**Background**

A soft-fruit growers' cooperative loses picking time because its pickers carry full crates to the end of the row. It needs a driverless, battery-powered, four-wheeled crop carrier with a flat deck. The carrier takes the crates to the headland and comes back for more. The cooperative's own workshop, which has plain machines and hand tools, will look after the fleet.

**Goals**

- Carry three harvest crates at once, 150 kg in all. Each crate is 600 x 400 mm at the rim, 552 x 344 mm at the foot and 280 mm high. Crates must not slide off, and must lift out without tools.
- Travel at 1.3 m/s or more on level grass.
- Climb, stop and hold on a 10 degree slope, fully loaded.
- Turn round within a headland 1.8 m wide.
- Work for 4 hours on one charge, at an average draw of 400 W.
- Sense people and obstacles in front, behind and at both sides.
- Let anyone at either end stop it. It must stay braked without power, yet a supervisor must be able to free a dead machine and push it away.

**Constraints**

- 60 machines a year.
- At most 1,600 mm long, 850 mm wide and 950 mm high, with the deck no higher than 600 mm.
- At most 170 kg without crates.
- Between its wheels it must pass over a ridge 110 mm high and 350 mm wide.
- Rain, dust, wet grass: drives and electronics protected to IP54.
- The guards at both ends take a push of 2 kN at their middle without staying bent.
- One wheel's drive can be changed without disturbing the other three. The battery comes out with the frame in place.

# The design

**What the row asks of the wheels**

1. **Loads.** I budget 150 kg for the machine, so 300 kg loaded, or 75 kg per wheel. The slope pulls 300 x 9.81 x sin 10° = 511 N. Grass adds about 0.08 x 2,943 = 235 N. On 330 mm tyres each wheel needs 746 x 0.165 / 4 = 31 N m. In a rut two wheels may carry everything, 1,472 N each.

2. **Crates across the deck.** End to end, three crates need 1,800 mm, which is over the length limit. Side by side at 402 mm pitch they need 1,204 mm, so the deck is 1,220 x 710 mm.

3. **No steering.** Steered front wheels at 35° of lock would turn about a point 554 / tan 35° = 791 mm from the centreline, and the front corner would sweep a circle about 2.9 m across. The headland is 1.8 m. I drive the two sides at different speeds instead, so the machine spins on the spot.
   - Scrubbing sets the peak torque. With friction of 0.7, each wheel pushes 0.7 x 2,943 x 554 / (4 x 614) = 465 N, or 77 N m.
   - A wheelbase of 800 mm would need 111 N m, so I keep it at 554 mm, shorter than the 614 mm track.

**Four drives inside four hubs**

4. **Motor in the wheel.** Drives inside the body would need 116 mm of its length at each end. The battery leaves 174 mm in front and 134 mm behind, and the motor controllers need that room. In the hubs the drives take no body space, and each comes out alone.

5. **Gear.** The motor gives 2.4 N m rated and 6.7 N m peak at 1,500 rpm.
   - A single stage inside a 78 mm ring, geared 13.6 to 1 for the slope, would need a 5.7 mm sun. That is thinner than its 10 mm shaft.
   - Stepped planets give 60/15 x 78/18 = 17.3 to 1. At 94 % efficiency the wheel gets 39 N m rated and 109 N m peak, at 87 rpm.
   - At peak each pinion tooth carries 993 N: 993 / (12.5 x 1 x 0.31) = 256 MPa, so sun, planets and pinions are case-hardened 16MnCr5.

6. **Axle.** It is 30 mm toughened 42CrMo4 with a 14 mm bore for the wheel's 12 mm lead.
   - In a rut, weight bends it at the block with 1,472 x 117 mm = 172 N m, and a skidding turn adds 1,030 x 165 mm = 170 N m. Over 2,525 mm³ that is 135 MPa. The nut's 37 kN adds 67 MPa.
   - A 16006 and a 6004 bearing carry the hub, 141.5 mm apart.
   - Each axle sits keyed in an aluminium block. Four M8 bolts pull the block up into an 80 x 60 x 3 mm beam and an 8 mm doubler, which is welded to floor and side panel.

7. **Brakes.** A spring-applied 4 N m brake on each rotor gives 69 N m at the wheel. Four hold 4 x 69 / 0.165 = 1,673 N, 3.3 times the slope's pull. A spring-return key switch releases all four, from the machine's own 24 V or from outside through a socket near it.

**A low body under a flat deck**

8. **Body.** A welded S235 box, 672 x 400 mm, holds the 48 V, 40 Ah battery on its floor between the axles. The controllers stand on bare aluminium bulkheads, which take their heat. The other electronics sit on a rubber-mounted shelf above the battery.

9. **Deck frame.** Two bearers and four cross members leave a middle bay of 320 x 494 mm. Battery (220 x 360 mm) and shelf (270 x 380 mm) lift through it. Plywood 12 mm thick closes the deck, and 20 mm slot profile rails stand round the crates' feet.

10. **Guards.** Tyres with a grip of 0.7 can push 2.06 kN, which agrees with the 2 kN asked.
    - Bow and rear bar are 18 x 2.5 mm S355 tube. Two stays back the rear bar in line with the bearers. Without them it would span 575 mm and reach 2,000 x 575 / 8 / 417 = 345 MPa even with clamped ends, against a yield of 355 MPa.
    - Four ties behind the guard tabs make the frame stronger than the bolt-on guard, so the guard gives first.

**Seeing, stopping and wiring**

11. **Sensors.** A stereo camera looks forward and a second camera back. Eight ultrasonic sensors cover front, rear, sides and corners.

12. **Stop circuit.** A stop button at each end has two channels to a safety relay, which cuts contactor, motor torque and brake supply. Only the reset button closes it again.

13. **Leads.** Each wheel lead runs through the hollow axle and the beam and up through the floor. Heavy cables run along the side panels in rubber-lined clips. Sensor leads leave through three glands with slit inserts, so finished plugs pass first.

**Making 60 a year**

No piece needs a mould.

- Hub pieces: turned, then drilled or milled where needed; the axle blocks are milled from bar. In the covers, bearing seat and pilot are cut in one chucking.
- Gears: hobbed, the ring gear broached.
- Body, deck edges and sensor box: laser-cut and folded sheet, with hand-brushed edges on the long panels.
- Axle beams, deck frame and rails: sawn tube and profile, drilled on the mill or in jigs.
- Guards: bent and sawn tube, welded.
- Deck board: routed. Mast clamp: printed in PA12. Gaskets: laser-cut foam. Circuit board of the stop circuit: etched and assembled.
- Bought: motors, brakes, encoders, bearings, seals, tyres, battery, controllers, computer, sensors, antennas and switches.

**Putting it together**

1. Weld and coat body, deck frame and guards. Fit switches and glands, and clip in the heavy cables.
2. Build each drive on the bench. Pins hold the planets in time while the ring gear goes on.
3. Screw the beams under the body, slide each drive in plug first, and bolt it from below.
4. Fit bulkheads with their controllers, then hatch and deck frame.
5. Lower battery, strap, shelf and lid through the middle bay.
6. Fit deck sides, rear switches, board and rails, then sensor box, guards and mast.

Service inside the body follows the same way back. With the isolator off and the main fuse out through the hatch, the deck board comes off first.

**Check against the brief**

- Crates: met. At rail height their feet have 7.6 mm of play sideways and 1.2 mm at each end of the row.
- Payload, 150 kg: met. The tyres are rated for 200 kg each and see 150 kg in a rut. On a 2 g bump each bearer's rear overhang sees 268 N x 212 mm / 1,344 mm³ = 42 MPa, against a yield of 235 MPa. The axle's 135 + 67 = 202 MPa compares with about 550 MPa.
- Speed: met, 87 rpm x π x 0.33 m / 60 = 1.5 m/s against 1.3 m/s.
- Slope: met by calculation, 31 of 39 N m. The grass figure is to be tested.
- Turning: the room is met, about 1.53 m across, measured at the mast's hanging lead. With rolling drag a loaded turn takes about 86 N m, over twice the rated torque, so the motors' heating in repeated turns is to be tested. Turning on the full slope takes about 98 N m before rolling drag and 108 N m with it. Under a 109 N m peak that isn't shown to work; to be tested. If it falls short, the gear must change: 19 to 1 would give 120 N m and still 1.36 m/s.
- Four hours: 1,920 Wh / 400 W = 4.8 h, met if the average draw holds.
- Sensing all round: fitted; coverage to be tested.
- Stopping and holding: met. Beyond the slope's 511 N the brakes have 1,673 - 511 = 1,162 N left to stop the machine. Pushing effort with the brakes released is to be tested.
- Size: met. About 1,450 mm long, 740 mm wide and 855 mm high, with the deck at 514 mm; the limits are 1,600, 850, 950 and 600 mm.
- Mass: 150 kg estimated; to be weighed.
- Ridge: met, 131 mm under the axle bolts' heads for 110 mm, and about 420 mm between the hubs for 350 mm. The tyres' squash comes off the 21 mm to spare.
- IP54: to be tested. The sensor box only sheds rain, so each unit in it is sealed.
- Guards: I estimate 290 MPa in the bow and 270 MPa in the rear bar; to be tested.
- Changing a drive: met, but its lead unplugs under the lid, so board and lid come off.
- Battery: met. The shelf has to come out first.
- Upkeep by the cooperative: a drive comes off with hand tools. Rebuilding one in its workshop isn't shown; to be tried before release.

Trade-offs I accept:

- There are no springs, so a wheel can lift on rough ground.
- Skidding turns scuff turf.
- Beside the tyres the hub drums clear the ground by only 94 mm.

Still open, to be changed before release:

- The rear camera stands 20 mm behind the rear bar, and its lead 47 mm, so a tall post or flat wall meets them first. The bar must reach further back than both, or they must move in.
- At the front left corner the mast's clamp stands about 20 mm ahead of the bow, and its lead hangs outside the guard. Both must come inside it, or the bow must reach round them.

design.py (build123d, millimetres) builds the pieces and their assembly, and ends with product, the parts list, where each made piece names the folder of its shop programs. Its other words: bodies: what moves as one, the first standing still; joins: how the copies of a body hold; joints: a tree, each at 0 in the pose drawn; holds_by: the pair that keeps a setting, or hand, or load; couples: gears, screws, belts and cables; rolls: how it runs on the floor; cables: drawn only; order: each copy with the way it comes from, and how far; show: about six seconds of the product at work; along: threaded on before the wire is fixed; carries: the load of its use; yearly: how many are made in a year; spec: the ratings, loads, sizes and flows of such a product; drives: what moves each axis; tools: tool points with their payload; tolerances: datums, sizes and fits that matter, by piece. Part 1 of 5:

FILE: design.py
"""Skid-steered crop carrier: four geared hub drives, a sheet-steel body and a flat deck for three crates.
The front is toward -y. Every hub piece has z along its axle, with z = 0 at the body's side wall."""
import math

from build123d import *


# ---------------------------------------------------------------- running gear
WHEELBASE = 554
TYRE_D, TYRE_W, TYRE_Z = 330, 118, 107  # turf tyre 13 x 5.00-6, and its middle plane
AXLE_Z = TYRE_D / 2
BEAD_D, BEAD_W, RIM_D, RIM_LIP = 152, 82, 170, 5  # 6 inch rim
BEAD_GRIP = 0.6  # the beads are stretched onto the rim
TREAD_DEPTH, TREAD_PITCHES, TYRE_WALL = 5, 36, 6
TREAD_SHOULDER_R, SIDE_RIB_R = 147, 132
TREAD_ROWS = [(-60, -36), (-32, -13), (-9.5, 9.5), (13, 32), (36, 60)]
TREAD_BLOCK, TREAD_STEP = 22, 4  # length of a block, and the step in its outline
BEAM_L, BEAM_W, BEAM_H, BEAM_WALL, BEAM_R = 360, 80, 60, 3, 6
BEAM_SCREW_X, BEAM_ACCESS, BEAM_HEAD_HOLE = 25, 20, 15
BLOCK_W, BLOCK_H, BLOCK_EARS, BLOCK_CHAMFER, BLOCK_Z = 72, 53, 78, 3, (-70, -10)  # it slides into the beam until its ears meet the end
BLOCK_BOLTS_Z, BLOCK_BOLTS_Y = (-59, -33), 23  # their heads pass the lower wall and bear on the block; at 25 N m the joint stays shut to 530 N m
LEAD_X, WHEEL_LEAD_D, WHEEL_PLUG, BEAM_LEAD_HOLE = 70, 12, (26, 45), 38  # the wheel leads rise through the floor with their M23 plugs on
REFLECTOR, REFLECTOR_X, REFLECTOR_Z = 22, 163, 150

# ---------------------------------------------------------------- hub: the outside
HUB_PCD, HUB_SCREWS = 129, 6
DRUM_D, DRUM_Z, DISH_D = 142, 17.5, 140
DOME_D, DOME_TOP_D, DOME_Z, BOSS_D, BOSS_Z, DIMPLE_D = 112, 94, 156, 52, 165, 24
INNER_FACE_Z, INNER_BOSS_D, INNER_BOSS_Z = 12.5, 60, 2
COVER_Z, RIM_RING_T = (135, 140), 3

# ---------------------------------------------------------------- hub: the inside
LEAD_IN, PILOT_PLAY, SEALED_PLAY, SLIP = 0.5, 0.05, 0.15, 0.01  # chamfer; what comes off a pilot, a spigot that only seals, and a standing journal
SHELL_BORE, RING_SEAT_D, RING_WEB_Z, COVER_BORE = 119, 140, 131, 102
SHELL_LIP_BORE, CLAMP_PLAY = 147, 0.3  # both beads seat on the shell; the rim ring stands clear of it and clamps the cover
VALVE_ANGLE, VALVE_STEM, VALVE_HOLE, VALVE_CAP_HOLE, VALVE_TOP, AIR_D, AIR_Z = 210, 7, 7.5, 10, 165, 3, 113
GEAR_SCREWS, GEAR_SCREW_START = 4, 45  # under the rim ring: they keep the gearbox shut while the tyre is off
O_CORD, O_GROOVE_W, O_GROOVE_DEEP = 1.5, 2, 1.15
INNER_BEARING, INNER_BEARING_Z = (30, 55, 9, 38), 9  # 16006: bore, outside, width, over the inner ring
OUTER_BEARING, OUTER_BEARING_Z = (20, 42, 12, 27), 149  # 6004
ROTOR_BEARING, ROTOR_BEARINGS_Z = (10, 22, 6, 13.8), (73, 108)  # 6900
NEEDLE_BORE, NEEDLE_D, NEEDLE_L = 8, 12, 8  # BK0808; it assures a shaft 6.4 of depth, and the journals enter 6.1
SEAL_BORE, SEAL_D, SEAL_W, SEAL_LIP_BORE = 35, 47, 6, 40
SLEEVE_FLANGE_D, SLEEVE_GAP, SLEEVE_FILLET, COLLAR = 48, 1, 1, (40, 2)  # the sleeve's flange keeps grass from the seal
HUB_SHIM, ROTOR_SHIM, SHIM_T = (20, 28), (16, 22), 0.5  # DIN 988; they set 0.05 to 0.15 of end play
THRUST_WASHER = (8.1, 14, 0.5)
AXLE_D, AXLE_BORE, AXLE_PITCH, AXLE_END, AXLE_STEP, AXLE_FILLET = 30, 14, 1.5, -89, -66, 1.5
AXLE_RELIEF = (27.6, 3)  # diameter and width of the thread's relief
AXLE_NUT = (AXLE_D, 46, 15)  # thread, across flats, height; 220 N m on locking compound gives 37 kN
AXLE_KEY, AXLE_KEY_Z = (8, 40, 4, 3.3, 7), -43  # DIN 6885: width, length, depth in the shaft and in the hub, height
CORE_D, CORE_PCD, CORE_SCREWS, CORE_START = 116, 108, 6, 30
FLANGE_Z, FLANGE_FLOOR, FLANGE_CONE, BRAKE_ROOM_D, SPIGOT = (23.5, 31), 29.5, (60, 100), 98, 2
SHIELD_Z, SHIELD_FACE, SHIELD_BOSS_D = (72, 75), 76.5, 28
MOTOR_D, MOTOR_STACK, MOTOR_LEN, MOTOR_GAP_D, MOTOR_GAP, MOTOR_BORE, MOTOR_RIM = 100, 15, 27, 75, 0.6, 62, 2.5
MOTOR_SLOTS, MOTOR_POLES, MOTOR_WIRE, MOTOR_Z = 24, 28, 2.8, 101
MOTOR_LEAD_R = (MOTOR_D / 2 - MOTOR_RIM + MOTOR_GAP_D / 2 + 1.3) / 2
MOTOR_TURN = 360 / MOTOR_SLOTS  # sets its leads between the brake's screws
PHASE_ANGLES = [180 + MOTOR_TURN - (k + 0.5) * 360 / MOTOR_SLOTS for k in (-1, 0, 1)]
LEAD_HOLE, LEAD_BUSH_BORE, LEAD_HOLE_R, LEAD_RUN_R, LEAD_WAY_R = 6, 4.5, 44.3, 47, 47.4
# The wheel lead ends in two keyed connectors, which lie in pockets of the brake housing, between its screws.
POWER_PLUG_ANGLE, HUB_PLUG_T, HUB_PLUG_L, HUB_PLUG_NOSE, HUB_PLUG_Z = 300, 7, 22, 6, 54.5
HUB_PLUGS = {"Power": (POWER_PLUG_ANGLE, 19), "Signal": (POWER_PLUG_ANGLE - 180, 13)}  # angle, width
POCKETS, POCKET_R, POCKET_DEEP = (51, 36, 18.5, 22), 7, 35  # both are one octagon: half length and width, and what its corners lose
BRAKE_D, BRAKE_L, BRAKE_PCD, BRAKE_SLEEVE, BRAKE_DISC, BRAKE_PLATE, BRAKE_GAP = 87, 36.3, 72, 8, 6, 5, 0.2
BRAKE_START, BRAKE_WASHER, BRAKE_WIRE, BRAKE_OUTLET = 30, (4.3, 9, 0.8), 2.4, 210
BRAKE_Z = SHIELD_Z[0] - SPIGOT
BRAKE_HUB_D, BRAKE_SPLINES, BRAKE_HUB_Z = 24, 22, (51, 69)  # the hub lies between two circlips, 1 clear of the shield; the disc floats on it
BRAKE_KEY, BRAKE_KEY_Z = (3, 14, 1.8, 1.4, 3), sum(BRAKE_HUB_Z) / 2
CIRCLIP_T, CIRCLIP_BACK, CIRCLIP_LUG, CIRCLIP_GAP, CIRCLIP_EYE, CIRCLIP_GROOVE = 1, 1.8, (3, 3.3), 2.4, 1.5, (9.6, 1.1)  # DIN 471 10 x 1
READER_D, READER_T, READER_PCD, READER_SOCKET = 60, 3, 54, 0
CODE_RING_D, CODE_RING_BORE, CODE_RING_Z = 48, 34, (80.5, 82.5)
SHAFT_END, ROTOR_BOSS_D, ROTOR_LIP_D = 48, 13.5, 66
CARRIER_Z, PLATE_Z, PLATE_D = (108, 116.5), (140, 148), 80
# the carrier's three posts stand between the planets; each is half a pedestal of the stator housing and half a leg of the plate
POST_BORE, PEDESTAL_D, LEG_D, WHEEL_ROOM, PINION_ROOM, LEG_RELIEF = 46, 84, 75, 50.5, 26, 1
POST_PCD, POST_START, POST_DOWEL, POST_COUNTERBORE = 64, 60, (6.3, 8, 8), (11, 6.5)
POST_POSITION = 0.02  # zone in which each dowel's seat lies, in housing and plate
SEAT_STOCK, REAMER_ROOM = 0.2, 0.5  # what reamer or boring head takes from a seat, and the room under the reamer's tip
POST_DOWEL_SLIP = POST_DOWEL[1] + 2 * POST_POSITION  # the plate's seats take up both zones, so any plate goes on any housing
# star gear with stepped planets: 60/15 x 78/18 = 17.3 to 1
PLANETS, BACKLASH = 3, 0.08
FAST_MODULE, SUN_TEETH, WHEEL_TEETH, SHIFT = 0.8, 15, 60, 0.3
SLOW_MODULE, PINION_TEETH, RING_TEETH = 1, 18, 78
PLANET_PCD = FAST_MODULE * (SUN_TEETH + WHEEL_TEETH)
SUN_Z, WHEEL_Z, PINION_Z, RING_Z = (117, 126), (117.5, 125.5), (125.5, 139.4), (126.5, 139)
WHEEL_BORE, RING_BORE, PRESS = 12, 76.5, 0.03
# A 2.9 pin through each planet wheel into the housing's end wall holds it in time while the ring gear goes on; the pins come out before the carrier plate goes on.
TIMING_D, TIMING_R, TIMING_DEEP, WHEEL_TURN = 3, 14, 4, 180 / WHEEL_TEETH
NEEDLE_SEAT, POST_DOWEL_SEAT = NEEDLE_D - PRESS, POST_DOWEL[1] - PRESS
INNER_SEAT, OUTER_SEAT = INNER_BEARING[1] - 0.04, OUTER_BEARING[1] - 0.03  # P7, tight to 80 C; the C3 bearings go into warmed covers, on retaining compound
JOURNAL_D, JOURNAL_Z, PLANET_SHOULDER = NEEDLE_BORE - 0.01, (110.4, 146.1), 117.1
DOWEL_D, DOWEL_L, DOWEL_DEEP, DOWEL_ANGLE = 4, 12, 9, 30
CORE_DOWEL_ANGLE, SHIELD_DOWEL_L, DOWEL_SOCKET, DOWEL_SLIP_D = 60, 16, 7.5, 4.1

# ---------------------------------------------------------------- body
SHEET, SIDE_T, PLATE, ROOF_T = 2, 2.5, 3, 5
BODY_X, BODY_Y, BODY_CORNER, BODY_Z = 200, 334, 25, (180, 447)
JAMB_X, PANEL_X, WELD_GAP = 150, 172, 0.2
# Panels over 300 long don't go in the tumbler: their cut edges are brushed by hand, before welding and coating.
EDGE_BREAK, RELIEF_L = 0.3, 15  # what the brush takes off; shorter edges than this lie in the bends' reliefs, out of a finger's reach
FLOOR_Z = AXLE_Z + BEAM_H / 2
FLOOR_TOP, ROOF_TOP = FLOOR_Z + PLATE, BODY_Z[1] + ROOF_T
KEY_Z, KEY_D = 321, 19
DOUBLER, DOUBLER_CORNER = (67, 72, 8), 6  # welded to the floor and to the side panel, which takes the wheel's torque; its outer corners clear the panel's bend
SKIRT_NOTCH, SKIRT_NOTCH_CORNER = (41, 14), 14  # lets a drive out of its beam: from the axle, high, and along the slanted corner
ROOF_OPENING, OPENING_R, LID, GASKET_T, GASKET_SET = (280, 510), 20, (316, 546), 3, 2
LID_SCREWS = [(x, y) for x in (-149, -50, 50, 149) for y in (-264, -158, -53, 53, 158, 264) if abs(x) > 50 or abs(y) > 158]
HATCH_OPENING, HATCH, HATCH_Z = (250, 150), (290, 190), 290
HATCH_SCREWS = [(x, y) for x in (-135, 0, 135) for y in (-85, 0, 85) if x or y]
WIRE_Z = 418  # height of glands, sockets and terminals
GLAND_D, GLAND_BORE, FRONT_GLANDS, REAR_GLANDS = 25, 20, (-45, 45), (25,)  # the plugs pass before the slit inserts go in
LEAD_D, GLAND_WAYS, REAR_GLAND_PCD, GLAND_INSERT_Z, GLAND_SQUEEZE = 5, 8.4, 11.4, (14, 24), 0.5  # four leads on a square in front, five on a circle at the rear
ISOLATOR_X, ISOLATOR_D, ISOLATOR_SCREWS = -55, 48, 64
CHARGE_X, CHARGE_D, CHARGE_SCREWS, VENT_X, VENT_D = 88, 24, 42, 128, 12
CONTROL_FUSE_X, CONTROL_FUSE_D, CONTROL_FUSE_DEEP = -120, 16, 40
PANEL_HOLE, GROMMET_BORE, FLOOR_LEAD_HOLE, WASHER_T, WASHER_SET = 22.3, 16, 32, 1.2, 1
WELD_NUT_HOLE, WELD_NUT_COLLAR = 10.5, (10.4, 0.9)  # DIN 929 M8

# ---------------------------------------------------------------- inside the body
PACK_Y = 20  # middle of battery, bulkheads and shelf: both controllers then stand under the middle bay of the deck
BATTERY, BATTERY_STUDS, BATTERY_CHARGE = (220, 360, 150), (85, 105), (85, 60)
TRAY_LIP, TRAY_PLAY = 20, 0.5
STRAP_W, STRAP_LEG, STRAP_FOOT, STRAP_SCREW, PAD_X, PAD_T, PAD_SET = 50, 115, 139, 129, 80, 5, 3.5
BATTERY_TOP = FLOOR_TOP + SHEET + BATTERY[2]
BULKHEAD_W, BULKHEAD_Y, BULKHEAD_H, BULKHEAD_FOOT, BULKHEAD_LEDGE = 270, 198, 177, 22, 38
BULKHEAD_SCREW = (124, 211)
TRIM_L, TRIM_GRIP, TRIM_WALL = 160, 8, 2  # on the bulkheads' upright edges
# The heavy cables run along the side panels, in rubber-lined P-clips on weld studs.
HEAVY_D, LINK_Z, LINK_CLIPS = 7, 390, (-210, 0, 210)
P_CLIP_W, P_CLIP_T, P_CLIP_LINER, P_CLIP_LIP, P_CLIP_BEND, P_CLIP_SCREW, P_CLIP_END = 12, 0.8, 1.5, 1.2, 1.5, 12, 18
WELD_STUD, WELD_STUD_FLANGE, WELD_STUD_NECK, CLIP_WASHER, CLIP_NUT = (5, 12), (6.5, 1), 2, (5.3, 10, 1), (5, 8, 4.7)
DRIVER, DRIVER_Z, DRIVER_SCREWS = (200, 90, 36), 300, (216, 70)
DRIVER_STUDS_X, DRIVER_SIGNALS_X, DRIVER_WHEELS_X, DRIVER_STUD_H, DRIVER_PLUG = 14, 52, 82, 24, 18  # all on its top edge
FUSE_Z, FUSE_STUDS, FUSE_STUD_H, FUSE_SCREWS = 232, 50, 30, 76  # on the rear bulkhead, behind the hatch
MOUNT_D, MOUNT_H, MOUNTS = 15, 15, (124, 176)
SHELF, SHELF_Z = (270, 380), FLOOR_TOP + BULKHEAD_H + MOUNT_H
SHELF_TOP, EAR_T = SHELF_Z + PLATE, 3
COMPUTER, COMPUTER_AT, COMPUTER_SCREWS, COMPUTER_PLUG = (170, 100, 45), (0, -105), (184, 70), 14
COMPUTER_FRONT = {"satellite": -70, "patch": -30, "box sonar": -12, "stereo camera": 12, "deck sonars": 30, "front controller": DRIVER_SIGNALS_X, "mast": 70}
COMPUTER_BACK = {"stop board": -22, "aerial": 16, "rear camera": 34, "rear controller": DRIVER_SIGNALS_X, "supply": 75}
CONVERTER, CONVERTERS_AT, CONVERTER_SCREWS, CONVERTER_LEADS = (56, 60, 34), [(92, 20), (92, 130)], 68, (17, 36)
CONTACTOR, CONTACTOR_AT, CONTACTOR_SCREWS, CONTACTOR_STUDS, CONTACTOR_PLUGS = (56, 60, 46), (-20, 145), 72, 40, 26
SAFETY_RELAY, SAFETY_RELAY_AT, SAFETY_RELAY_SCREWS, SAFETY_PLUG = (68, 76, 23), (-94, 125), 88, (14, 9, 7)
SAFETY_PLUGS = {"stop button": (-24, -28), "stop board": (-2, -28), "mirror contact": (22, -28), "monitor": (-14, 0), "rear stop": (-24, 28), "reset": (-2, 28)}
PCB, PCB_AT, STANDOFF_H = (135, 90, 1.6), (-60, 24), 7
PCB_SCREWS = [(x, y) for x in (-62.5, 0, 62.5) for y in (-40, 40)]
PCB_PLUGS = {name: (x, y) for y, row in ((36, {"supply": 51, "safety relay": -21.5, "coil": 37, "rear controller": 18, "monitor": -48.5}),
                                         (-36, {"front controller": 18, "release": -40, "lamps": 52, "computer": 38})) for name, x in row.items()}
VH_PITCH, VH_PEG, VH_PINS = 3.96, (-1.5, 3.4, 1.45), {"safety relay": 7, "coil": 2, "rear controller": 5, "front controller": 5, "release": 6}  # shrouded JST VH: its peg, from pin 1

# ---------------------------------------------------------------- deck
DECK_X, DECK_HALF, DECK_Y, DECK_WING, DECK_WING_ANGLE = 355, 610, 30, 57, 30
DECK_END_X = DECK_X - DECK_WING * math.tan(math.radians(DECK_WING_ANGLE))
BEARER, BEARER_X, CROSS, TUBE_WALL, TUBE_R = (40, 20), 180, 30, 2, 4
CROSS_Y = (-518, -262, 262, 518)
DECK_BOLTS_Y, BOLT_ACCESS = (-290, -110, 70, 250), 16
FRAME_TOP = ROOF_TOP + BEARER[1] + CROSS
EDGE_H, EDGE_FLANGE, EDGE_SCREWS_Z = 54, 20, (483, 463)
EDGE_Z = FRAME_TOP - EDGE_H
END_TAB_H, END_TAB_T, DECK_END_T, CLIP_X = 46, 4, 6, 302
TIE_X, TIE_H, TIE_T, TIE_TOE = 286, 46, 4, 8  # behind each guard tab; the frame bears 3.5 kN there, so the bolt-on guard gives first
BOARD_T, BOARD_SCREWS_X, RIVET_NUT = 12, (-335, 0, 335), (7, 8, 12.5, 5.5)  # M5: hole, head, length and thread
AERIAL_SCREW_D, AERIAL_PILOT, AERIAL_HOLE = 4.8, 4, 5
DECK_TOP = FRAME_TOP + BOARD_T
RAIL, RAIL_X, RAIL_Y = 20, 295, 587  # slot 6 profile, 20 x 20
RAIL_SLOT, RAIL_LIP, RAIL_POCKET, RAIL_CORE, RAIL_BORE, CORNER_WALL = 6, 2, 11, 8, 4.2, 2
SIDE_RAIL_SCREWS, END_RAIL_SCREWS, RAIL_PILOT = (-500, -250, 0, 250, 500), (-220, -75, 75, 220), 2.1
SONAR_D, SONAR_HOLE, SONAR_FACE, SONAR_L, DECK_SONAR_Z = 20, 20.3, 25, 22, 474
# Across the rear of the deck, seen from behind; in front three of the same holes pass the sensor box's leads
RELEASE_X, REAR_LEAD_X, SOCKET_X, RESET_X, REAR_STOP_X, DECK_HOLES_Z = 135, 100, 38, -38, -100, 474
RELEASE_BEZEL, RELEASE_BARREL_D, RELEASE_TURN, KEY_NOTCH = (30, 9), 18, 45, (3.2, 24.1)  # the notch of IEC 60947-5-1: wide, and across the hole
BUTTON_D, BUTTON_HEAD_D, BUTTON_CAP_D, BUTTON_RISE, BUTTON_TRAVEL, BUTTON_THREAD, BUTTON_DEEP = 22, 25, 17, 2.2, 3, 16, 37

# ---------------------------------------------------------------- sensor box
BOX_Y, BOX_X, BOX_ANGLE, BOX_Z = -674, 162, 50, (451, 587)
BOX_BACK, BOX_BACK_FOLD = DECK_Y - DECK_HALF, 195
BOX_FRONT_SCREWS, BOX_CHEEK_SCREWS = (-141, 0, 141), (21, 94)
BOX_FLANGE, BOX_SCREW_EDGE = 18, 12
BOX_BACK_SCREWS, BOX_BOLTS_X, BOX_BOLT_Z = (-150, 150), (-210, -60, 60, 210), 486
LOOM_X = (-RELEASE_X, -REAR_LEAD_X, -REAR_STOP_X)
CAMERA, CAMERA_Z, CAMERA_BASE = (175, 30, 43), 540, 120
BRACKET_W, BRACKET_FOOT, BRACKET_SCREWS = 90, 30, 60
BOX_SONAR_Z = 483
LAMP, LAMP_Z, LAMP_SCREWS, LAMPS_ALONG, LED_PITCH = (22, 70, 6), 519, 78, (39, 81), 14.5
STOP_AT, PUCK_AT, PUCK_D, PUCK_H, PATCH_AT, PATCH = (109, -618), (-103, -626), 84, 19, (8, -626), (96, 56, 4)
PUCK_LEAD_AT, PUCK_LEAD_Z = (-190, -606), 7
JUNCTION, JUNCTION_AT, JUNCTION_SCREWS, SMALL_PLUG_HOLE = (40, 44, 30), (LOOM_X[0], -628), 52, 12

# ---------------------------------------------------------------- guards and mast
HOOP_D, BAR_D, GUARD_T = 20, 18, 6
HOOP_WALL, BAR_WALL, GUARD_PUSH = 1.5, 2.5, 2000  # the guards stay elastic under the newtons that the loaded drives push
HOOP_X, HOOP_Z, HOOP_END_X = 299, (450, 554), 243
HOOP_R, HOOP_SHOULDER = 36, 44  # the tightest bend that this tube bears, with room for the bender's clamp
HOOP_OUT = 6  # from the face of its tab to the middle of the hoop, which is welded to the tab's edge
HOOP_Y = DECK_HALF + GUARD_T + HOOP_OUT
BAR_Z = HOOP_Z[0] - GUARD_T - BAR_D / 2
BOW_Y, BOW_X, BOW_END_X, BOW_ANGLE, BOW_R = -708, 160, 320, 33, 150
BOW_END_Y = BOW_Y + (BOW_END_X - BOW_X) * math.tan(math.radians(BOW_ANGLE))
FOOT_W, FOOT_L, REAR_BAR_X = 23, 24, 318
STAY_W, STAY_ANGLE = 14, 32
GUARD_TAB, GUARD_BOLT_X, GUARD_BOLTS_Z = (35, 46), 270, (463, 487)
MAST_D, MAST_X, MAST_Z, MAST_CAP = 44, 287, (465, 855), (49, 14)
CLAMP_W, CLAMP_H, CLAMP_WALL, CLAMP_GAP, CLAMP_SCREWS, MAST_PLATE_T = 102, 72, 6, 1, (82, 42), 5
CLAMP_Z = MAST_Z[0] + 4 + CLAMP_H / 2
MAST_Y = DECK_Y - HOOP_Y - HOOP_D / 2 - MAST_PLATE_T - MAST_D / 2
REAR_CAMERA, REAR_SHELF, REAR_CAMERA_Y, REAR_CAMERA_SCREWS = (80, 44, 34), (90, 62), 31, 56
AERIAL_X, AERIAL_D, AERIAL_L, AERIAL_ANGLE, AERIAL_SCREWS = -62, 20, 235, 41, 44

# ---------------------------------------------------------------- crates
CRATE_L, CRATE_W, CRATE_H = 600, 400, 280  # Euro footprint, stack-and-nest
CRATE_RIM, CRATE_WALL, CRATE_RIB, CRATE_PITCH = 44, 2.5, 2.5, 402
CRATE_MOUTH, CRATE_FLOOR = (278, 178), (258, 158)  # half sizes under the rim and at the foot
CRATE_GRIP = (110, 9)  # the rim's lowest rib rises over the hand at each end
# the hollow stacking posts: x, y, then length and width under the rim and at the foot
CRATE_POSTS = [(-160, 0, (46, 386), (32, 344)), (238, 0, (56, 386), (30, 344)), *[(-262, y, (62, 46), (28, 24)) for y in (-142, 142)], *[(262, y, (62, 42), (28, 22)) for y in (-83, 83)]]
CRATE_RIBS_X = (-284, -233, -180, -167, -153, -140, -69, 2, 73, 143, 213, 230, 246, 263, 284)
CRATE_RIBS_Y = (0, 65, 83, 101, 122, 135, 149, 162)
SLOT_L, SLOT_W, SLOT_PITCH, SLOT_ROWS = 40, 7, 16, (189, 118, 48)

# ---------------------------------------------------------------- standard parts
PITCH = {2: 0.4, 3: 0.5, 4: 0.7, 5: 0.8, 6: 1, 8: 1.25}
CLEAR = {2: 2.4, 3: 3.4, 4: 4.5, 5: 5.5, 6: 6.6, 8: 9}
CAP_HEAD = {2: (3.8, 1.5), 3: (5.5, 2.5), 4: (7, 3), 5: (8.5, 4), 6: (10, 5), 8: (13, 6)}  # ISO 4762: head, key
BUTTON_HEAD = {3: (5.7, 2), 4: (7.6, 2.5), 5: (9.5, 3), 6: (10.5, 4), 8: (14, 5)}  # ISO 7380: head, key
SUNK_HEAD = {4: (8.96, 2.5), 5: (11.2, 3)}  # ISO 10642: head, key
COARSE = {6: 7, 8: 10}  # holes of bolts between weldments
SPACER = {4: (4.3, 7), 5: (5.3, 8)}  # in the foam gaskets: the screws clamp through them
CLINCH = {3: (4.2, 6.3, 1.5), 4: (5.4, 7.9, 2), 5: (6.4, 8.7, 2), 6: (8.7, 11, 4)}  # shank, body, height
STANDOFF_D = 4.2

UP, DOWN = (Align.CENTER, Align.CENTER, Align.MIN), (Align.CENTER, Align.CENTER, Align.MAX)


# ================================================================ sketches and patterns that many pieces share
def both(places):
    return [way * p for p in places for way in (1, -1)]


def grid(x, y):
    return [(a * x / 2, b * y / 2) for a in (-1, 1) for b in (-1, 1)]


def polar(r, angle):
    return r * math.cos(math.radians(angle)), r * math.sin(math.radians(angle))


def circle_of(pcd, count, start=0):
    return [polar(pcd / 2, start + k * 360 / count) for k in range(count)]


def half_section(corners):
    """Half of a turned piece. Corners are (diameter, z), with a chamfer as a third number, or a radius if that is negative."""
    with BuildSketch() as half:
        Polygon(*[(c[0] / 2, c[1]) for c in corners], align=None)
        for d, z, edge in [c for c in corners if len(c) == 3]:
            corner = half.vertices().sort_by_distance((d / 2, z, 0))[0]
            chamfer(corner, edge) if edge > 0 else fillet(corner, -edge)
    return Plane.XZ * half.sketch


def groove(low_d, high_d, z, wide):
    return half_section([(low_d, z), (high_d, z), (high_d, z + wide), (low_d, z + wide)])


def discs(places, d, plane=Plane.XY):
    with BuildSketch(plane) as pattern:
        with Locations(*places):
            Circle(d / 2)
    return pattern.sketch


def folded(middle, t, plane=Plane.XY):
    """Section of a sheet folded along a middle line, with an inside radius of one thickness."""
    with BuildLine() as line:
        FilletPolyline(*middle, radius=1.5 * t)
    with BuildSketch(plane) as strip:
        add([Face(line.wire().offset_2d(t / 2, side=side)) for side in (Side.LEFT, Side.RIGHT)])
    return strip.sketch


def flange(a, b, high, t=SHEET):
    """A flange folded up from a plate that lies on z = 0. Its outer face stands on the line a to b, with the plate to the left."""
    along = Vector(*b) - Vector(*a)
    plane = Plane(a, x_dir=Vector(-along.Y, along.X).normalized(), z_dir=along.normalized())
    return extrude(folded([(3 * t, t / 2), (t / 2, t / 2), (t / 2, high)], t, plane), along.length, dir=along.normalized(), mode=Mode.PRIVATE)


def open_edges(piece):
    """The long, square cut edges of a sheet or tube; a chamfer runs on from them round corners and bends. Round holes stay square, for their nuts and seals."""
    beside = {}
    for face in piece.faces():
        for edge in face.edges().filter_by(GeomType.LINE):
            beside.setdefault(edge, []).append(face.normal_at(edge.center()))
    return ShapeList(edge for edge, normals in beside.items() if edge.length > RELIEF_L and abs(normals[0].dot(normals[-1])) < 0.5)


def octagon(x, y, cut_x, cut_y):
    half = [(x - cut_x, -y), (x, cut_y - y), (x, y - cut_y), (x - cut_x, y)]
    return half + [(-a, -b) for a, b in half]


def involute(module, teeth, shift, backlash, low, high, count=3):
    """Radius and half angle of a 20 degree tooth, from low to high."""
    angle, pitch_r = math.radians(20), module * teeth / 2
    base = pitch_r * math.cos(angle)
    half = (module * (math.pi / 2 + 2 * shift * math.tan(angle)) - backlash) / (2 * pitch_r) + math.tan(angle) - angle
    low = max(low, base)
    radii = [low + (high - low) * k / (count - 1) for k in range(count)]
    return [(r, math.degrees(half - math.tan(math.acos(base / r)) + math.acos(base / r))) for r in radii]


def tip_d(module, teeth, shift=0):
    return module * (teeth + 2 + 2 * shift)


def gear(module, teeth, z, shift=0, backlash=BACKLASH, root=None, tip=None):
    root, tip = root or module * (teeth / 2 - 1.25 + shift), tip or tip_d(module, teeth, shift) / 2
    flank = involute(module, teeth, shift, backlash, root - 0.1, tip)
    with BuildSketch() as tooth:
        with BuildLine():
            for way in (1, -1):
                ThreePointArc(*[polar(r, way * a) for r, a in flank])
                Line(polar(flank[0][0], way * flank[0][1]), polar(root - 0.5, way * flank[0][1]))
            ThreePointArc(polar(tip, flank[-1][1]), (tip, 0), polar(tip, -flank[-1][1]))
            Line(polar(root - 0.5, flank[0][1]), polar(root - 0.5, -flank[0][1]))
        make_face()
    with BuildSketch(Plane.XY.offset(z)) as outline:
        Circle(root)
        with PolarLocations(0, teeth):
            add(tooth.sketch)
    return outline.sketch


def key_seat(key, z, shaft_d):
    side, long, deep, *_ = key
    with BuildSketch(Plane.YZ.offset(shaft_d / 2 - deep)) as seat:
        with Locations((0, z)):
            SlotOverall(long, side, rotation=90)
    return seat.sketch


def at(point, z=(0, 0, 1), x=None):
    return Plane(point, x_dir=x, z_dir=z).location


# ================================================================ hub drive: the part that turns
BEAD_Z = (TYRE_Z - BEAD_W / 2, TYRE_Z + BEAD_W / 2)
SHELL_THREAD, SHELL_END, SHELL_STEP = 10, BEAD_Z[1] - CLAMP_PLAY, COVER_Z[1] - CLAMP_PLAY
RIM_THREAD = 20  # the rim screws hold for 18, so the 12 wide bead leaves its seat and lets the air out before they run out
HUB_SHELL = [(SHELL_BORE, DRUM_Z, 0.8), (DRUM_D, DRUM_Z, LEAD_IN), (DRUM_D, BEAD_Z[0] - RIM_LIP, -4), (RIM_D, BEAD_Z[0] - RIM_LIP, -2), (RIM_D, BEAD_Z[0], -2),
             (BEAD_D, BEAD_Z[0]), (BEAD_D, SHELL_END, 0.8), (SHELL_LIP_BORE, SHELL_END, LEAD_IN), (SHELL_LIP_BORE, SHELL_STEP), (RING_SEAT_D, SHELL_STEP, LEAD_IN),
             (RING_SEAT_D, RING_WEB_Z), (SHELL_BORE, RING_WEB_Z, 0.8)]
DOWEL_AT, VALVE_AT, AIR_DEEP = polar(HUB_PCD / 2, DOWEL_ANGLE), polar(HUB_PCD / 2, VALVE_ANGLE), RING_WEB_Z - AIR_Z + AIR_D
COVER_HOLES, GEAR_HOLES = circle_of(HUB_PCD, HUB_SCREWS), circle_of(HUB_PCD, GEAR_SCREWS, GEAR_SCREW_START)


def screw_and_valve_holes(valve_hole=VALVE_HOLE):
    with BuildSketch() as holes:
        with Locations(*COVER_HOLES):
            Circle(CLEAR[5] / 2)
        with Locations(VALVE_AT):
            Circle(valve_hole / 2)
    return holes.sketch


def make_hub_shell():
    with BuildPart() as shell:
        revolve(half_section(HUB_SHELL), Axis.Z)
        for places, size, long, z, way in ((COVER_HOLES, 5, SHELL_THREAD, DRUM_Z, 1), (COVER_HOLES, 5, RIM_THREAD, RING_WEB_Z, -1), (GEAR_HOLES, 4, SHELL_THREAD, RING_WEB_Z, -1)):
            for d, deep in ((size, long), (size - PITCH[size], long + 3)):  # threads for inner cover, rim ring and outer cover
                extrude(discs(places, d, Plane.XY.offset(z)), way * deep, mode=Mode.SUBTRACT)
        for d, deep in ((DOWEL_D, DOWEL_DEEP), (DOWEL_D - 0.2, DOWEL_DEEP + 1)):  # clocks the ring gear
            extrude(discs([DOWEL_AT], d, Plane.XY.offset(RING_WEB_Z)), -deep, mode=Mode.SUBTRACT)
        for d, deep in ((5, SHELL_THREAD), (5 - PITCH[5], AIR_DEEP)):  # M5 for the tyre valve, and its way to the tyre
            extrude(discs([VALVE_AT], d, Plane.XY.offset(RING_WEB_Z)), -deep, mode=Mode.SUBTRACT)
        with Locations(at((*VALVE_AT, AIR_Z), (*VALVE_AT, 0))):
            Cylinder(AIR_D / 2, BEAD_D - HUB_PCD, align=UP, mode=Mode.SUBTRACT)
    return shell.part


INNER_BEARING_END, INNER_COVER_END, SEAL_Z = INNER_BEARING_Z + INNER_BEARING[2], FLANGE_Z[0] - 1, INNER_BEARING_Z - SEAL_W
INNER_COVER = [(SEAL_LIP_BORE, INNER_BOSS_Z), (INNER_BOSS_D, INNER_BOSS_Z, -3), (INNER_BOSS_D, INNER_FACE_Z, -4), (DRUM_D, INNER_FACE_Z, -2), (DRUM_D, DRUM_Z),
               (SHELL_BORE - PILOT_PLAY, DRUM_Z), (SHELL_BORE - PILOT_PLAY, INNER_COVER_END, LEAD_IN), (FLANGE_CONE[1], INNER_COVER_END), (FLANGE_CONE[0], INNER_BEARING_END + 1),
               (INNER_SEAT, INNER_BEARING_END + 1, LEAD_IN), (INNER_SEAT, INNER_BEARING_Z), (SEAL_D, INNER_BEARING_Z, LEAD_IN), (SEAL_D, SEAL_Z), (SEAL_LIP_BORE, SEAL_Z)]
INNER_GROOVE = (SHELL_BORE - 2 * O_GROOVE_DEEP, DRUM_Z + 1.5, O_GROOVE_W)


def make_inner_cover():
    with BuildPart() as cover:
        revolve(half_section(INNER_COVER), Axis.Z)
        revolve(groove(INNER_GROOVE[0], SHELL_BORE, *INNER_GROOVE[1:]), Axis.Z, mode=Mode.SUBTRACT)
        extrude(discs(COVER_HOLES, CLEAR[5]), DRUM_Z, mode=Mode.SUBTRACT)
    return cover.part


OUTER_SEAT_END = OUTER_BEARING_Z + OUTER_BEARING[2]
OUTER_COVER = [(0, OUTER_SEAT_END + 1), (36, OUTER_SEAT_END + 1), (36, OUTER_SEAT_END), (OUTER_SEAT, OUTER_SEAT_END), (OUTER_SEAT, OUTER_BEARING_Z, LEAD_IN),
               (DOME_TOP_D, OUTER_BEARING_Z), (COVER_BORE, DOME_Z - 11), (COVER_BORE, COVER_Z[0], 0.8), (RING_SEAT_D - PILOT_PLAY, COVER_Z[0], LEAD_IN), (RING_SEAT_D - PILOT_PLAY, COVER_Z[1]),
               (DOME_D, COVER_Z[1]), (DOME_D, DOME_Z - 9, -6), (DOME_TOP_D, DOME_Z, -6), (BOSS_D, DOME_Z, -2), (BOSS_D, BOSS_Z, -2), (DIMPLE_D, BOSS_Z), (DIMPLE_D, BOSS_Z - 1), (0, BOSS_Z - 1)]


def make_outer_cover():
    with BuildPart() as cover:
        revolve(half_section(OUTER_COVER), Axis.Z)
        extrude(screw_and_valve_holes(), COVER_Z[1], mode=Mode.SUBTRACT)
        with Locations(*[(x, y, COVER_Z[1]) for x, y in GEAR_HOLES]):
            CounterSinkHole(CLEAR[4] / 2, SUNK_HEAD[4][0] / 2, counter_sink_angle=90)
    return cover.part


RIM_RING_TOP = COVER_Z[1] + RIM_RING_T
RIM_RING = [(DOME_D + 0.2, COVER_Z[1], LEAD_IN), (SHELL_LIP_BORE - 0.2, COVER_Z[1], LEAD_IN), (SHELL_LIP_BORE - 0.2, BEAD_Z[1]), (RIM_D, BEAD_Z[1], -2), (RIM_D, BEAD_Z[1] + RIM_LIP, -2),
            (DISH_D + 2, BEAD_Z[1] + RIM_LIP, -4), (DISH_D, RIM_RING_TOP), (DOME_D + 0.2, RIM_RING_TOP)]


def make_rim_ring():
    with BuildPart() as ring:
        revolve(half_section(RIM_RING), Axis.Z)
        extrude(screw_and_valve_holes(VALVE_CAP_HOLE), RIM_RING_TOP, mode=Mode.SUBTRACT)
    return ring.part


RING_SPIGOTS = (SHELL_BORE - SEALED_PLAY, COVER_BORE - SEALED_PLAY)  # each has an O-ring, inside the circle of the screws
RING_BLANK = [(RING_BORE, RING_Z[0]), (RING_SPIGOTS[0], RING_Z[0], LEAD_IN), (RING_SPIGOTS[0], RING_WEB_Z), (RING_SEAT_D - PILOT_PLAY, RING_WEB_Z, LEAD_IN), (RING_SEAT_D - PILOT_PLAY, COVER_Z[0], LEAD_IN),
              (RING_SPIGOTS[1], COVER_Z[0]), (RING_SPIGOTS[1], RING_Z[1], 0.3), (RING_BORE, RING_Z[1])]
RING_GROOVE, OUTER_GROOVE = (INNER_GROOVE[0], RING_WEB_Z - 3.2, O_GROOVE_W), (COVER_BORE - 2 * O_GROOVE_DEEP, COVER_Z[0] + 1.1, O_GROOVE_W)
RING_ROOT_R = SLOW_MODULE * (RING_TEETH / 2 + 1.25)


def make_ring_gear():
    with BuildPart() as ring:
        revolve(half_section(RING_BLANK), Axis.Z)
        for (root, *place), over in ((RING_GROOVE, SHELL_BORE), (OUTER_GROOVE, COVER_BORE)):
            revolve(groove(root, over, *place), Axis.Z, mode=Mode.SUBTRACT)
        extrude(screw_and_valve_holes(), RING_Z[1], mode=Mode.SUBTRACT)
        for places, d in (([DOWEL_AT], DOWEL_SLIP_D), (GEAR_HOLES, CLEAR[4])):
            extrude(discs(places, d), RING_Z[1], mode=Mode.SUBTRACT)
        extrude(gear(SLOW_MODULE, RING_TEETH, RING_Z[0], backlash=-BACKLASH, root=RING_BORE / 2, tip=RING_ROOT_R), RING_Z[1] - RING_Z[0], mode=Mode.SUBTRACT)
    return ring.part


def make_tyre():
    crown, bead, side, edge = TYRE_D / 2, BEAD_W / 2, TYRE_W / 2, TREAD_SHOULDER_R
    base, seat = crown - TREAD_DEPTH, (BEAD_D - BEAD_GRIP) / 2
    with BuildPart() as band:
        with BuildSketch(Plane.XZ):
            with BuildLine():
                ThreePointArc((crown - 5, -37), (crown, 0), (crown - 5, 37))
                for way in (1, -1):
                    Polyline(*[(r, way * w) for r, w in ((crown - 5, 37), (crown - 9, 46), (edge + 2, side - 5.5), (edge - 7, side - 1.5), (edge - 7, side - 8), (crown - 13, side - 27), (crown - 9, 11))])
                Line((crown - 9, 11), (crown - 9, -11))
            make_face()
        revolve(axis=Axis.Z)
    blocks = []
    for row, (low, high) in enumerate(TREAD_ROWS):
        half, mid, step = TREAD_BLOCK / 2, (low + high) / 2, TREAD_STEP / 2 * (1 if row % 2 else -1)
        with BuildPart() as block:
            with BuildSketch(Plane.YZ.offset(SIDE_RIB_R)):
                Polygon((step - half, low), (step + half, low), (step + half, mid - 2), (half - step, mid + 2), (half - step, high), (-half - step, high), (-half - step, mid + 2), (step - half, mid - 2), align=None)
            extrude(amount=crown - SIDE_RIB_R + 1)
            add(band.part, mode=Mode.INTERSECT)
        blocks += [Rot(0, 0, (k + row % 2 / 2) * 360 / TREAD_PITCHES) * block.part for k in range(TREAD_PITCHES)]
    with BuildPart() as tyre:
        with BuildSketch(Plane.XZ):
            with BuildLine():
                Polyline((RIM_D / 2 + 1, bead), (seat, bead), (seat, -bead), (RIM_D / 2 + 1, -bead))
                for way in (1, -1):
                    ThreePointArc((RIM_D / 2 + 1, way * bead), (105, way * (side - 6)), (SIDE_RIB_R - 4, way * (side - 1)))
                    ThreePointArc((SIDE_RIB_R - 4, way * (side - 1)), (SIDE_RIB_R, way * (side + 1)), (SIDE_RIB_R + 4, way * (side - 2.5)))  # kerb rib
                    Polyline(*[(r, way * w) for r, w in ((SIDE_RIB_R + 4, side - 2.5), (edge - 9, side - 3), (edge + 3, side - 12), (base - 4, 34), (base, 11))])  # floor of the grooves
                Line((base, 11), (base, -11))
            make_face()
            air = [(seat, bead - 12), (RIM_D / 2 + 5, bead - 8), (108, side - 13), (SIDE_RIB_R, side - 11), (edge - 2, side - 22), (base - TYRE_WALL - 1, 14)]
            Polygon(*[(r, -w) for r, w in air], *air[::-1], align=None, mode=Mode.SUBTRACT)  # open between the beads
        revolve(axis=Axis.Z)
        add(blocks)
    return tyre.part


# ================================================================ hub drive: the part that stands
# The nut draws block, sleeve, bearing and collar against the axle's flange; the axle has no step between its thread and that fillet.
AXLE_SEAT, FLANGE_BACK = AXLE_D - 0.02, INNER_BEARING_END + COLLAR[1]
AXLE = [(AXLE_BORE, AXLE_END, LEAD_IN), (AXLE_SEAT, AXLE_END, 1.2), (AXLE_SEAT, FLANGE_BACK, -AXLE_FILLET), (FLANGE_CONE[0], FLANGE_BACK), (FLANGE_CONE[1], FLANGE_Z[0]),
        (CORE_D, FLANGE_Z[0], LEAD_IN), (CORE_D, FLANGE_Z[1]), (BRAKE_ROOM_D - PILOT_PLAY, FLANGE_Z[1]), (BRAKE_ROOM_D - PILOT_PLAY, FLANGE_Z[1] + SPIGOT, LEAD_IN),
        (BRAKE_ROOM_D - 4, FLANGE_Z[1] + SPIGOT), (BRAKE_ROOM_D - 4, FLANGE_FLOOR), (AXLE_BORE, FLANGE_FLOOR, -6)]
CORE_HOLES, CORE_DOWEL_AT = circle_of(CORE_PCD, CORE_SCREWS, CORE_START), polar(CORE_PCD / 2, CORE_DOWEL_ANGLE)  # dowels pass the motor's torque from housing to axle


def make_axle():
    with BuildPart() as axle:
        revolve(half_section(AXLE), Axis.Z)
        revolve(groove(AXLE_RELIEF[0], AXLE_D + 1, AXLE_STEP - AXLE_RELIEF[1], AXLE_RELIEF[1]), Axis.Z, mode=Mode.SUBTRACT)
        extrude(key_seat(AXLE_KEY, AXLE_KEY_Z, AXLE_D), AXLE_KEY[0], mode=Mode.SUBTRACT)
        extrude(discs(CORE_HOLES, 4), FLANGE_Z[1], mode=Mode.SUBTRACT)  # M4
        extrude(discs([CORE_DOWEL_AT], DOWEL_D), FLANGE_Z[1], mode=Mode.SUBTRACT)
    return axle.part


SLEEVE_STEP = INNER_BOSS_Z - SLEEVE_GAP
AXLE_SLEEVE = [(AXLE_D, BLOCK_Z[1], LEAD_IN), (SLEEVE_FLANGE_D, BLOCK_Z[1], LEAD_IN), (SLEEVE_FLANGE_D, SLEEVE_STEP, LEAD_IN), (SEAL_BORE, SLEEVE_STEP, -SLEEVE_FILLET), (SEAL_BORE, INNER_BEARING_Z, LEAD_IN), (AXLE_D, INNER_BEARING_Z, 0.3)]
AXLE_COLLAR = [(AXLE_D, INNER_BEARING_END), (COLLAR[0], INNER_BEARING_END), (COLLAR[0], FLANGE_BACK), (AXLE_D, FLANGE_BACK, AXLE_FILLET)]


def make_axle_sleeve():
    with BuildPart() as sleeve:  # spreads the nut's pull over the block, and is the track of the shaft seal; set on sealing compound
        revolve(half_section(AXLE_SLEEVE), Axis.Z)
    return sleeve.part


def make_axle_collar():
    with BuildPart() as collar:  # the bearing's shoulder, clear of the axle's fillet
        revolve(half_section(AXLE_COLLAR), Axis.Z)
    return collar.part


BLOCK_TOP, BEAM_END, BLOCK_EDGES = BEAM_H / 2 - BEAM_WALL, BEAM_L / 2 - BODY_X, (1, LEAD_IN)  # its top bears on the beam's upper wall


def block_outline(wide, z):
    with BuildSketch(Plane.XY.offset(z)) as outline:
        with Locations((BLOCK_H / 2 - BLOCK_TOP, 0)):
            Rectangle(BLOCK_H, wide)
        chamfer(outline.vertices(), BLOCK_CHAMFER)
    return outline.sketch


def make_axle_block():
    low, high = BLOCK_Z
    with BuildPart() as block:
        extrude(block_outline(BLOCK_W, low), BEAM_END - low)
        extrude(block_outline(BLOCK_EARS, BEAM_END), high - BEAM_END)
        extrude(discs([(0, 0)], AXLE_D), low, mode=Mode.SUBTRACT)
        for end, edge in zip((0, -1), BLOCK_EDGES):
            chamfer(block.edges().group_by(Axis.Z)[end], edge)
        with BuildSketch():
            Rectangle(AXLE_D / 2 + AXLE_KEY[3], AXLE_KEY[0], align=(Align.MIN, Align.CENTER))
        extrude(amount=low, mode=Mode.SUBTRACT)
        extrude(discs([(y, z) for y in both([BLOCK_BOLTS_Y]) for z in BLOCK_BOLTS_Z], CLEAR[8], Plane.YZ), BLOCK_H, both=True, mode=Mode.SUBTRACT)
    return block.part


BRAKE_HOUSING = [(BRAKE_ROOM_D, FLANGE_Z[1], LEAD_IN), (CORE_D, FLANGE_Z[1], LEAD_IN), (CORE_D, SHIELD_Z[0], LEAD_IN), (BRAKE_ROOM_D, SHIELD_Z[0], LEAD_IN)]


def plug_pockets():
    with BuildSketch(Plane.XY.offset(FLANGE_Z[1])) as pockets:
        Polygon(*octagon(*POCKETS), rotation=POWER_PLUG_ANGLE, align=None)
        fillet(pockets.vertices(), POCKET_R)
    return pockets.sketch

def make_brake_housing():
    with BuildPart() as housing:
        revolve(half_section(BRAKE_HOUSING), Axis.Z)
        extrude(plug_pockets(), POCKET_DEEP, mode=Mode.SUBTRACT)
        extrude(discs(CORE_HOLES, CLEAR[4]), SHIELD_Z[0], mode=Mode.SUBTRACT)
        for z, way in ((FLANGE_Z[1], 1), (SHIELD_Z[0], -1)):
            extrude(discs([CORE_DOWEL_AT], DOWEL_SLIP_D, Plane.XY.offset(z)), way * DOWEL_SOCKET, mode=Mode.SUBTRACT)
    return housing.part


SHIELD_TOP, SHIELD_FLOOR = ROTOR_BEARINGS_Z[0] + ROTOR_BEARING[2], ROTOR_BEARINGS_Z[0] - SHIM_T
END_SHIELD = [(19, BRAKE_Z), (BRAKE_ROOM_D - PILOT_PLAY, BRAKE_Z, LEAD_IN), (BRAKE_ROOM_D - PILOT_PLAY, SHIELD_Z[0]), (CORE_D, SHIELD_Z[0]), (CORE_D, SHIELD_Z[1]), (MOTOR_D, SHIELD_Z[1]),
              (MOTOR_D, SHIELD_FACE, LEAD_IN), (SHIELD_BOSS_D, SHIELD_FACE), (SHIELD_BOSS_D, SHIELD_TOP, LEAD_IN), (ROTOR_BEARING[1], SHIELD_TOP, LEAD_IN), (ROTOR_BEARING[1], SHIELD_FLOOR), (19, SHIELD_FLOOR)]
BRAKE_HOLES, READER_HOLES, READER_THREAD = circle_of(BRAKE_PCD, 3, BRAKE_START), circle_of(READER_PCD, 2, 60), 4
LEAD_HOLES = [polar(LEAD_HOLE_R, a) for a in (*PHASE_ANGLES, MOTOR_TURN, READER_SOCKET)]


def make_end_shield():
    with BuildPart() as shield:  # its back is the brake's friction face
        revolve(half_section(END_SHIELD), Axis.Z)
        for places, d in ((CORE_HOLES, CLEAR[4]), (BRAKE_HOLES, 4), (LEAD_HOLES, LEAD_HOLE), ([CORE_DOWEL_AT], DOWEL_D)):
            extrude(discs(places, d), SHIELD_TOP, mode=Mode.SUBTRACT)
        for d, deep in ((2, READER_THREAD), (2 - PITCH[2], READER_THREAD + 1.2)):  # M2 for the encoder
            extrude(discs(READER_HOLES, d, Plane.XY.offset(SHIELD_FACE)), -deep, mode=Mode.SUBTRACT)
    return shield.part


POST_JOINT = WHEEL_Z[1]
STATOR_HOUSING = [(MOTOR_D + PILOT_PLAY, SHIELD_Z[1], LEAD_IN), (CORE_D, SHIELD_Z[1], LEAD_IN), (CORE_D, CARRIER_Z[1], 0.3), (PEDESTAL_D, CARRIER_Z[1]), (PEDESTAL_D, POST_JOINT, 0.3),
                  (POST_BORE, POST_JOINT), (POST_BORE, CARRIER_Z[1]), (18, CARRIER_Z[1]), (18, CARRIER_Z[0] + ROTOR_BEARING[2]), (ROTOR_BEARING[1], CARRIER_Z[0] + ROTOR_BEARING[2]),
                  (ROTOR_BEARING[1], CARRIER_Z[0], LEAD_IN), (MOTOR_D - 3, CARRIER_Z[0]), (MOTOR_D - 3, MOTOR_Z), (MOTOR_D + PILOT_PLAY, MOTOR_Z)]
PLANET_HOLES, POST_HOLES, TIMING_HOLES = circle_of(PLANET_PCD, PLANETS), circle_of(POST_PCD, PLANETS, POST_START), circle_of(PLANET_PCD - 2 * TIMING_R, PLANETS)
POST_SOCKETS = (POST_DOWEL[2] / 2, POST_DOWEL[2] / 2 + 0.5)  # depth for the hollow dowel, in pedestal and leg


def make_stator_housing():
    joint = Plane.XY.offset(POST_JOINT)
    with BuildPart() as housing:  # its end wall is the inner plate of the planet carrier
        revolve(half_section(STATOR_HOUSING), Axis.Z)
        extrude(discs(PLANET_HOLES, WHEEL_ROOM, joint), CARRIER_Z[1] - POST_JOINT, mode=Mode.SUBTRACT)  # leaves the three pedestals
        for places, d in ((CORE_HOLES, CLEAR[4]), (PLANET_HOLES, NEEDLE_SEAT), (POST_HOLES, 6)):
            extrude(discs(places, d), POST_JOINT, mode=Mode.SUBTRACT)
        for d, deep in ((POST_DOWEL_SEAT, POST_SOCKETS[0]), (POST_DOWEL_SEAT - SEAT_STOCK, POST_SOCKETS[0] + REAMER_ROOM)):
            extrude(discs(POST_HOLES, d, joint), -deep, mode=Mode.SUBTRACT)
        extrude(discs(TIMING_HOLES, TIMING_D, Plane.XY.offset(CARRIER_Z[1])), -TIMING_DEEP, mode=Mode.SUBTRACT)
        extrude(discs([CORE_DOWEL_AT], DOWEL_SLIP_D, Plane.XY.offset(SHIELD_Z[1])), DOWEL_SOCKET, mode=Mode.SUBTRACT)
    return housing.part


PLATE_JOURNAL, PLATE_SHOULDER, POST_SCREW_Z = OUTER_BEARING[0] - SLIP, OUTER_BEARING_Z - SHIM_T, PLATE_Z[1] - POST_COUNTERBORE[1]
CARRIER_PLATE = [(0, PLATE_Z[0]), (POST_BORE, PLATE_Z[0]), (POST_BORE, POST_JOINT), (LEG_D, POST_JOINT, 0.3), (LEG_D, PLATE_Z[0]), (PLATE_D, PLATE_Z[0], LEAD_IN), (PLATE_D, PLATE_Z[1], LEAD_IN),
                 (26, PLATE_Z[1]), (26, PLATE_SHOULDER), (PLATE_JOURNAL, PLATE_SHOULDER), (PLATE_JOURNAL, OUTER_SEAT_END, 0.8), (0, OUTER_SEAT_END)]


def make_carrier_plate():
    joint = Plane.XY.offset(POST_JOINT)
    with BuildPart() as plate:
        revolve(half_section(CARRIER_PLATE), Axis.Z)
        extrude(discs(PLANET_HOLES, PINION_ROOM, joint), PLATE_Z[0] - POST_JOINT, mode=Mode.SUBTRACT)  # leaves the three legs
        extrude(discs(PLANET_HOLES, WHEEL_ROOM, joint), LEG_RELIEF, mode=Mode.SUBTRACT)
        for places, d in ((PLANET_HOLES, NEEDLE_SEAT), (POST_HOLES, CLEAR[6])):
            extrude(discs(places, d), PLATE_Z[1], mode=Mode.SUBTRACT)
        extrude(discs(POST_HOLES, POST_DOWEL_SLIP, joint), POST_SOCKETS[1], mode=Mode.SUBTRACT)
        extrude(discs(POST_HOLES, POST_COUNTERBORE[0], Plane.XY.offset(POST_SCREW_Z)), POST_COUNTERBORE[1], mode=Mode.SUBTRACT)
    return plate.part


# ================================================================ hub drive: rotor and planets
SHAFT_D, ROTOR_BORE, SUN_D = ROTOR_BEARING[0] + 0.005, ROTOR_BEARING[0] - PRESS, tip_d(FAST_MODULE, SUN_TEETH, SHIFT)  # the shaft is k5
SUN_SHAFT = [(0, SHAFT_END), (SHAFT_D, SHAFT_END, LEAD_IN), (SHAFT_D, SUN_Z[0]), (SUN_D, SUN_Z[0]), (SUN_D, SUN_Z[1]), (0, SUN_Z[1])]
CIRCLIP_GROOVES_Z = (BRAKE_HUB_Z[0] - CIRCLIP_GROOVE[1], BRAKE_HUB_Z[1])


def make_sun_shaft():
    with BuildPart() as shaft:
        revolve(half_section([*SUN_SHAFT[:3], (0, SUN_Z[0])]), Axis.Z)
        for z in CIRCLIP_GROOVES_Z:
            revolve(groove(CIRCLIP_GROOVE[0], SHAFT_D + 1, z, CIRCLIP_GROOVE[1]), Axis.Z, mode=Mode.SUBTRACT)
        extrude(key_seat(BRAKE_KEY, BRAKE_KEY_Z, SHAFT_D), BRAKE_KEY[0], mode=Mode.SUBTRACT)
        extrude(gear(FAST_MODULE, SUN_TEETH, SUN_Z[0], SHIFT), SUN_Z[1] - SUN_Z[0])
    return shaft.part


MAGNETS_Z = (MOTOR_Z - MOTOR_STACK - 2, MOTOR_Z + 2)
ROTOR_HUB = [(ROTOR_BORE, SHIELD_TOP, 0.3), (ROTOR_BOSS_D, SHIELD_TOP), (ROTOR_BOSS_D, CODE_RING_Z[0]), (CODE_RING_BORE - PILOT_PLAY, CODE_RING_Z[0], 0.3), (CODE_RING_BORE - PILOT_PLAY, CODE_RING_Z[1]),
             (ROTOR_LIP_D, CODE_RING_Z[1]), (ROTOR_LIP_D, MAGNETS_Z[0]), (MOTOR_BORE - PILOT_PLAY, MAGNETS_Z[0]), (MOTOR_BORE - PILOT_PLAY, MAGNETS_Z[1], LEAD_IN),
             (ROTOR_BOSS_D, MAGNETS_Z[1], -2), (ROTOR_BOSS_D, CARRIER_Z[0]), (ROTOR_BORE, CARRIER_Z[0], 0.3)]


def make_rotor_hub():
    with BuildPart() as hub:
        revolve(half_section(ROTOR_HUB), Axis.Z)
    return hub.part


PINION_D, WHEEL_SEAT = tip_d(SLOW_MODULE, PINION_TEETH), WHEEL_BORE + PRESS
PLANET_PINION = [(0, JOURNAL_Z[0]), (JOURNAL_D, JOURNAL_Z[0], LEAD_IN), (JOURNAL_D, PLANET_SHOULDER), (WHEEL_SEAT, PLANET_SHOULDER, LEAD_IN), (WHEEL_SEAT, PINION_Z[0]), (PINION_D, PINION_Z[0]),
                 (PINION_D, PINION_Z[1]), (JOURNAL_D, PINION_Z[1]), (JOURNAL_D, JOURNAL_Z[1], LEAD_IN), (0, JOURNAL_Z[1])]


def make_planet_pinion():
    with BuildPart() as pinion:
        revolve(half_section([c for c in PLANET_PINION if c[0] != PINION_D]), Axis.Z)
        extrude(gear(SLOW_MODULE, PINION_TEETH, PINION_Z[0]), PINION_Z[1] - PINION_Z[0])
    return pinion.part


WHEEL_D = tip_d(FAST_MODULE, WHEEL_TEETH, -SHIFT)
PLANET_WHEEL = [(WHEEL_BORE, WHEEL_Z[0], LEAD_IN), (WHEEL_D, WHEEL_Z[0]), (WHEEL_D, WHEEL_Z[1]), (WHEEL_BORE, WHEEL_Z[1], LEAD_IN)]
TIMING_AT = polar(TIMING_R, 180 - WHEEL_TURN)  # in line with the gap that meets the sun


def make_planet_wheel():  # hobbed and pressed on by its timing hole, which then stands in line with a tooth of the pinion, so that all three planets share the load
    with BuildPart() as wheel:
        extrude(gear(FAST_MODULE, WHEEL_TEETH, WHEEL_Z[0], -SHIFT), WHEEL_Z[1] - WHEEL_Z[0])
        extrude(discs([(0, 0)], WHEEL_BORE), WHEEL_Z[1], mode=Mode.SUBTRACT)
        chamfer(wheel.edges().filter_by(GeomType.CIRCLE).filter_by(lambda e: e.is_closed), LEAD_IN)
        extrude(discs([TIMING_AT], TIMING_D), WHEEL_Z[1], mode=Mode.SUBTRACT)
    return wheel.part


# ================================================================ hub drive: bought units
def make_motor_stack():
    with BuildPart() as stack:
        revolve(groove(MOTOR_GAP_D, MOTOR_D, 0, MOTOR_STACK), Axis.Z)
        with PolarLocations(MOTOR_GAP_D / 2, MOTOR_SLOTS):
            Box(2.4, 1.2, MOTOR_STACK, align=UP, mode=Mode.SUBTRACT)  # slot mouths
    return stack.part
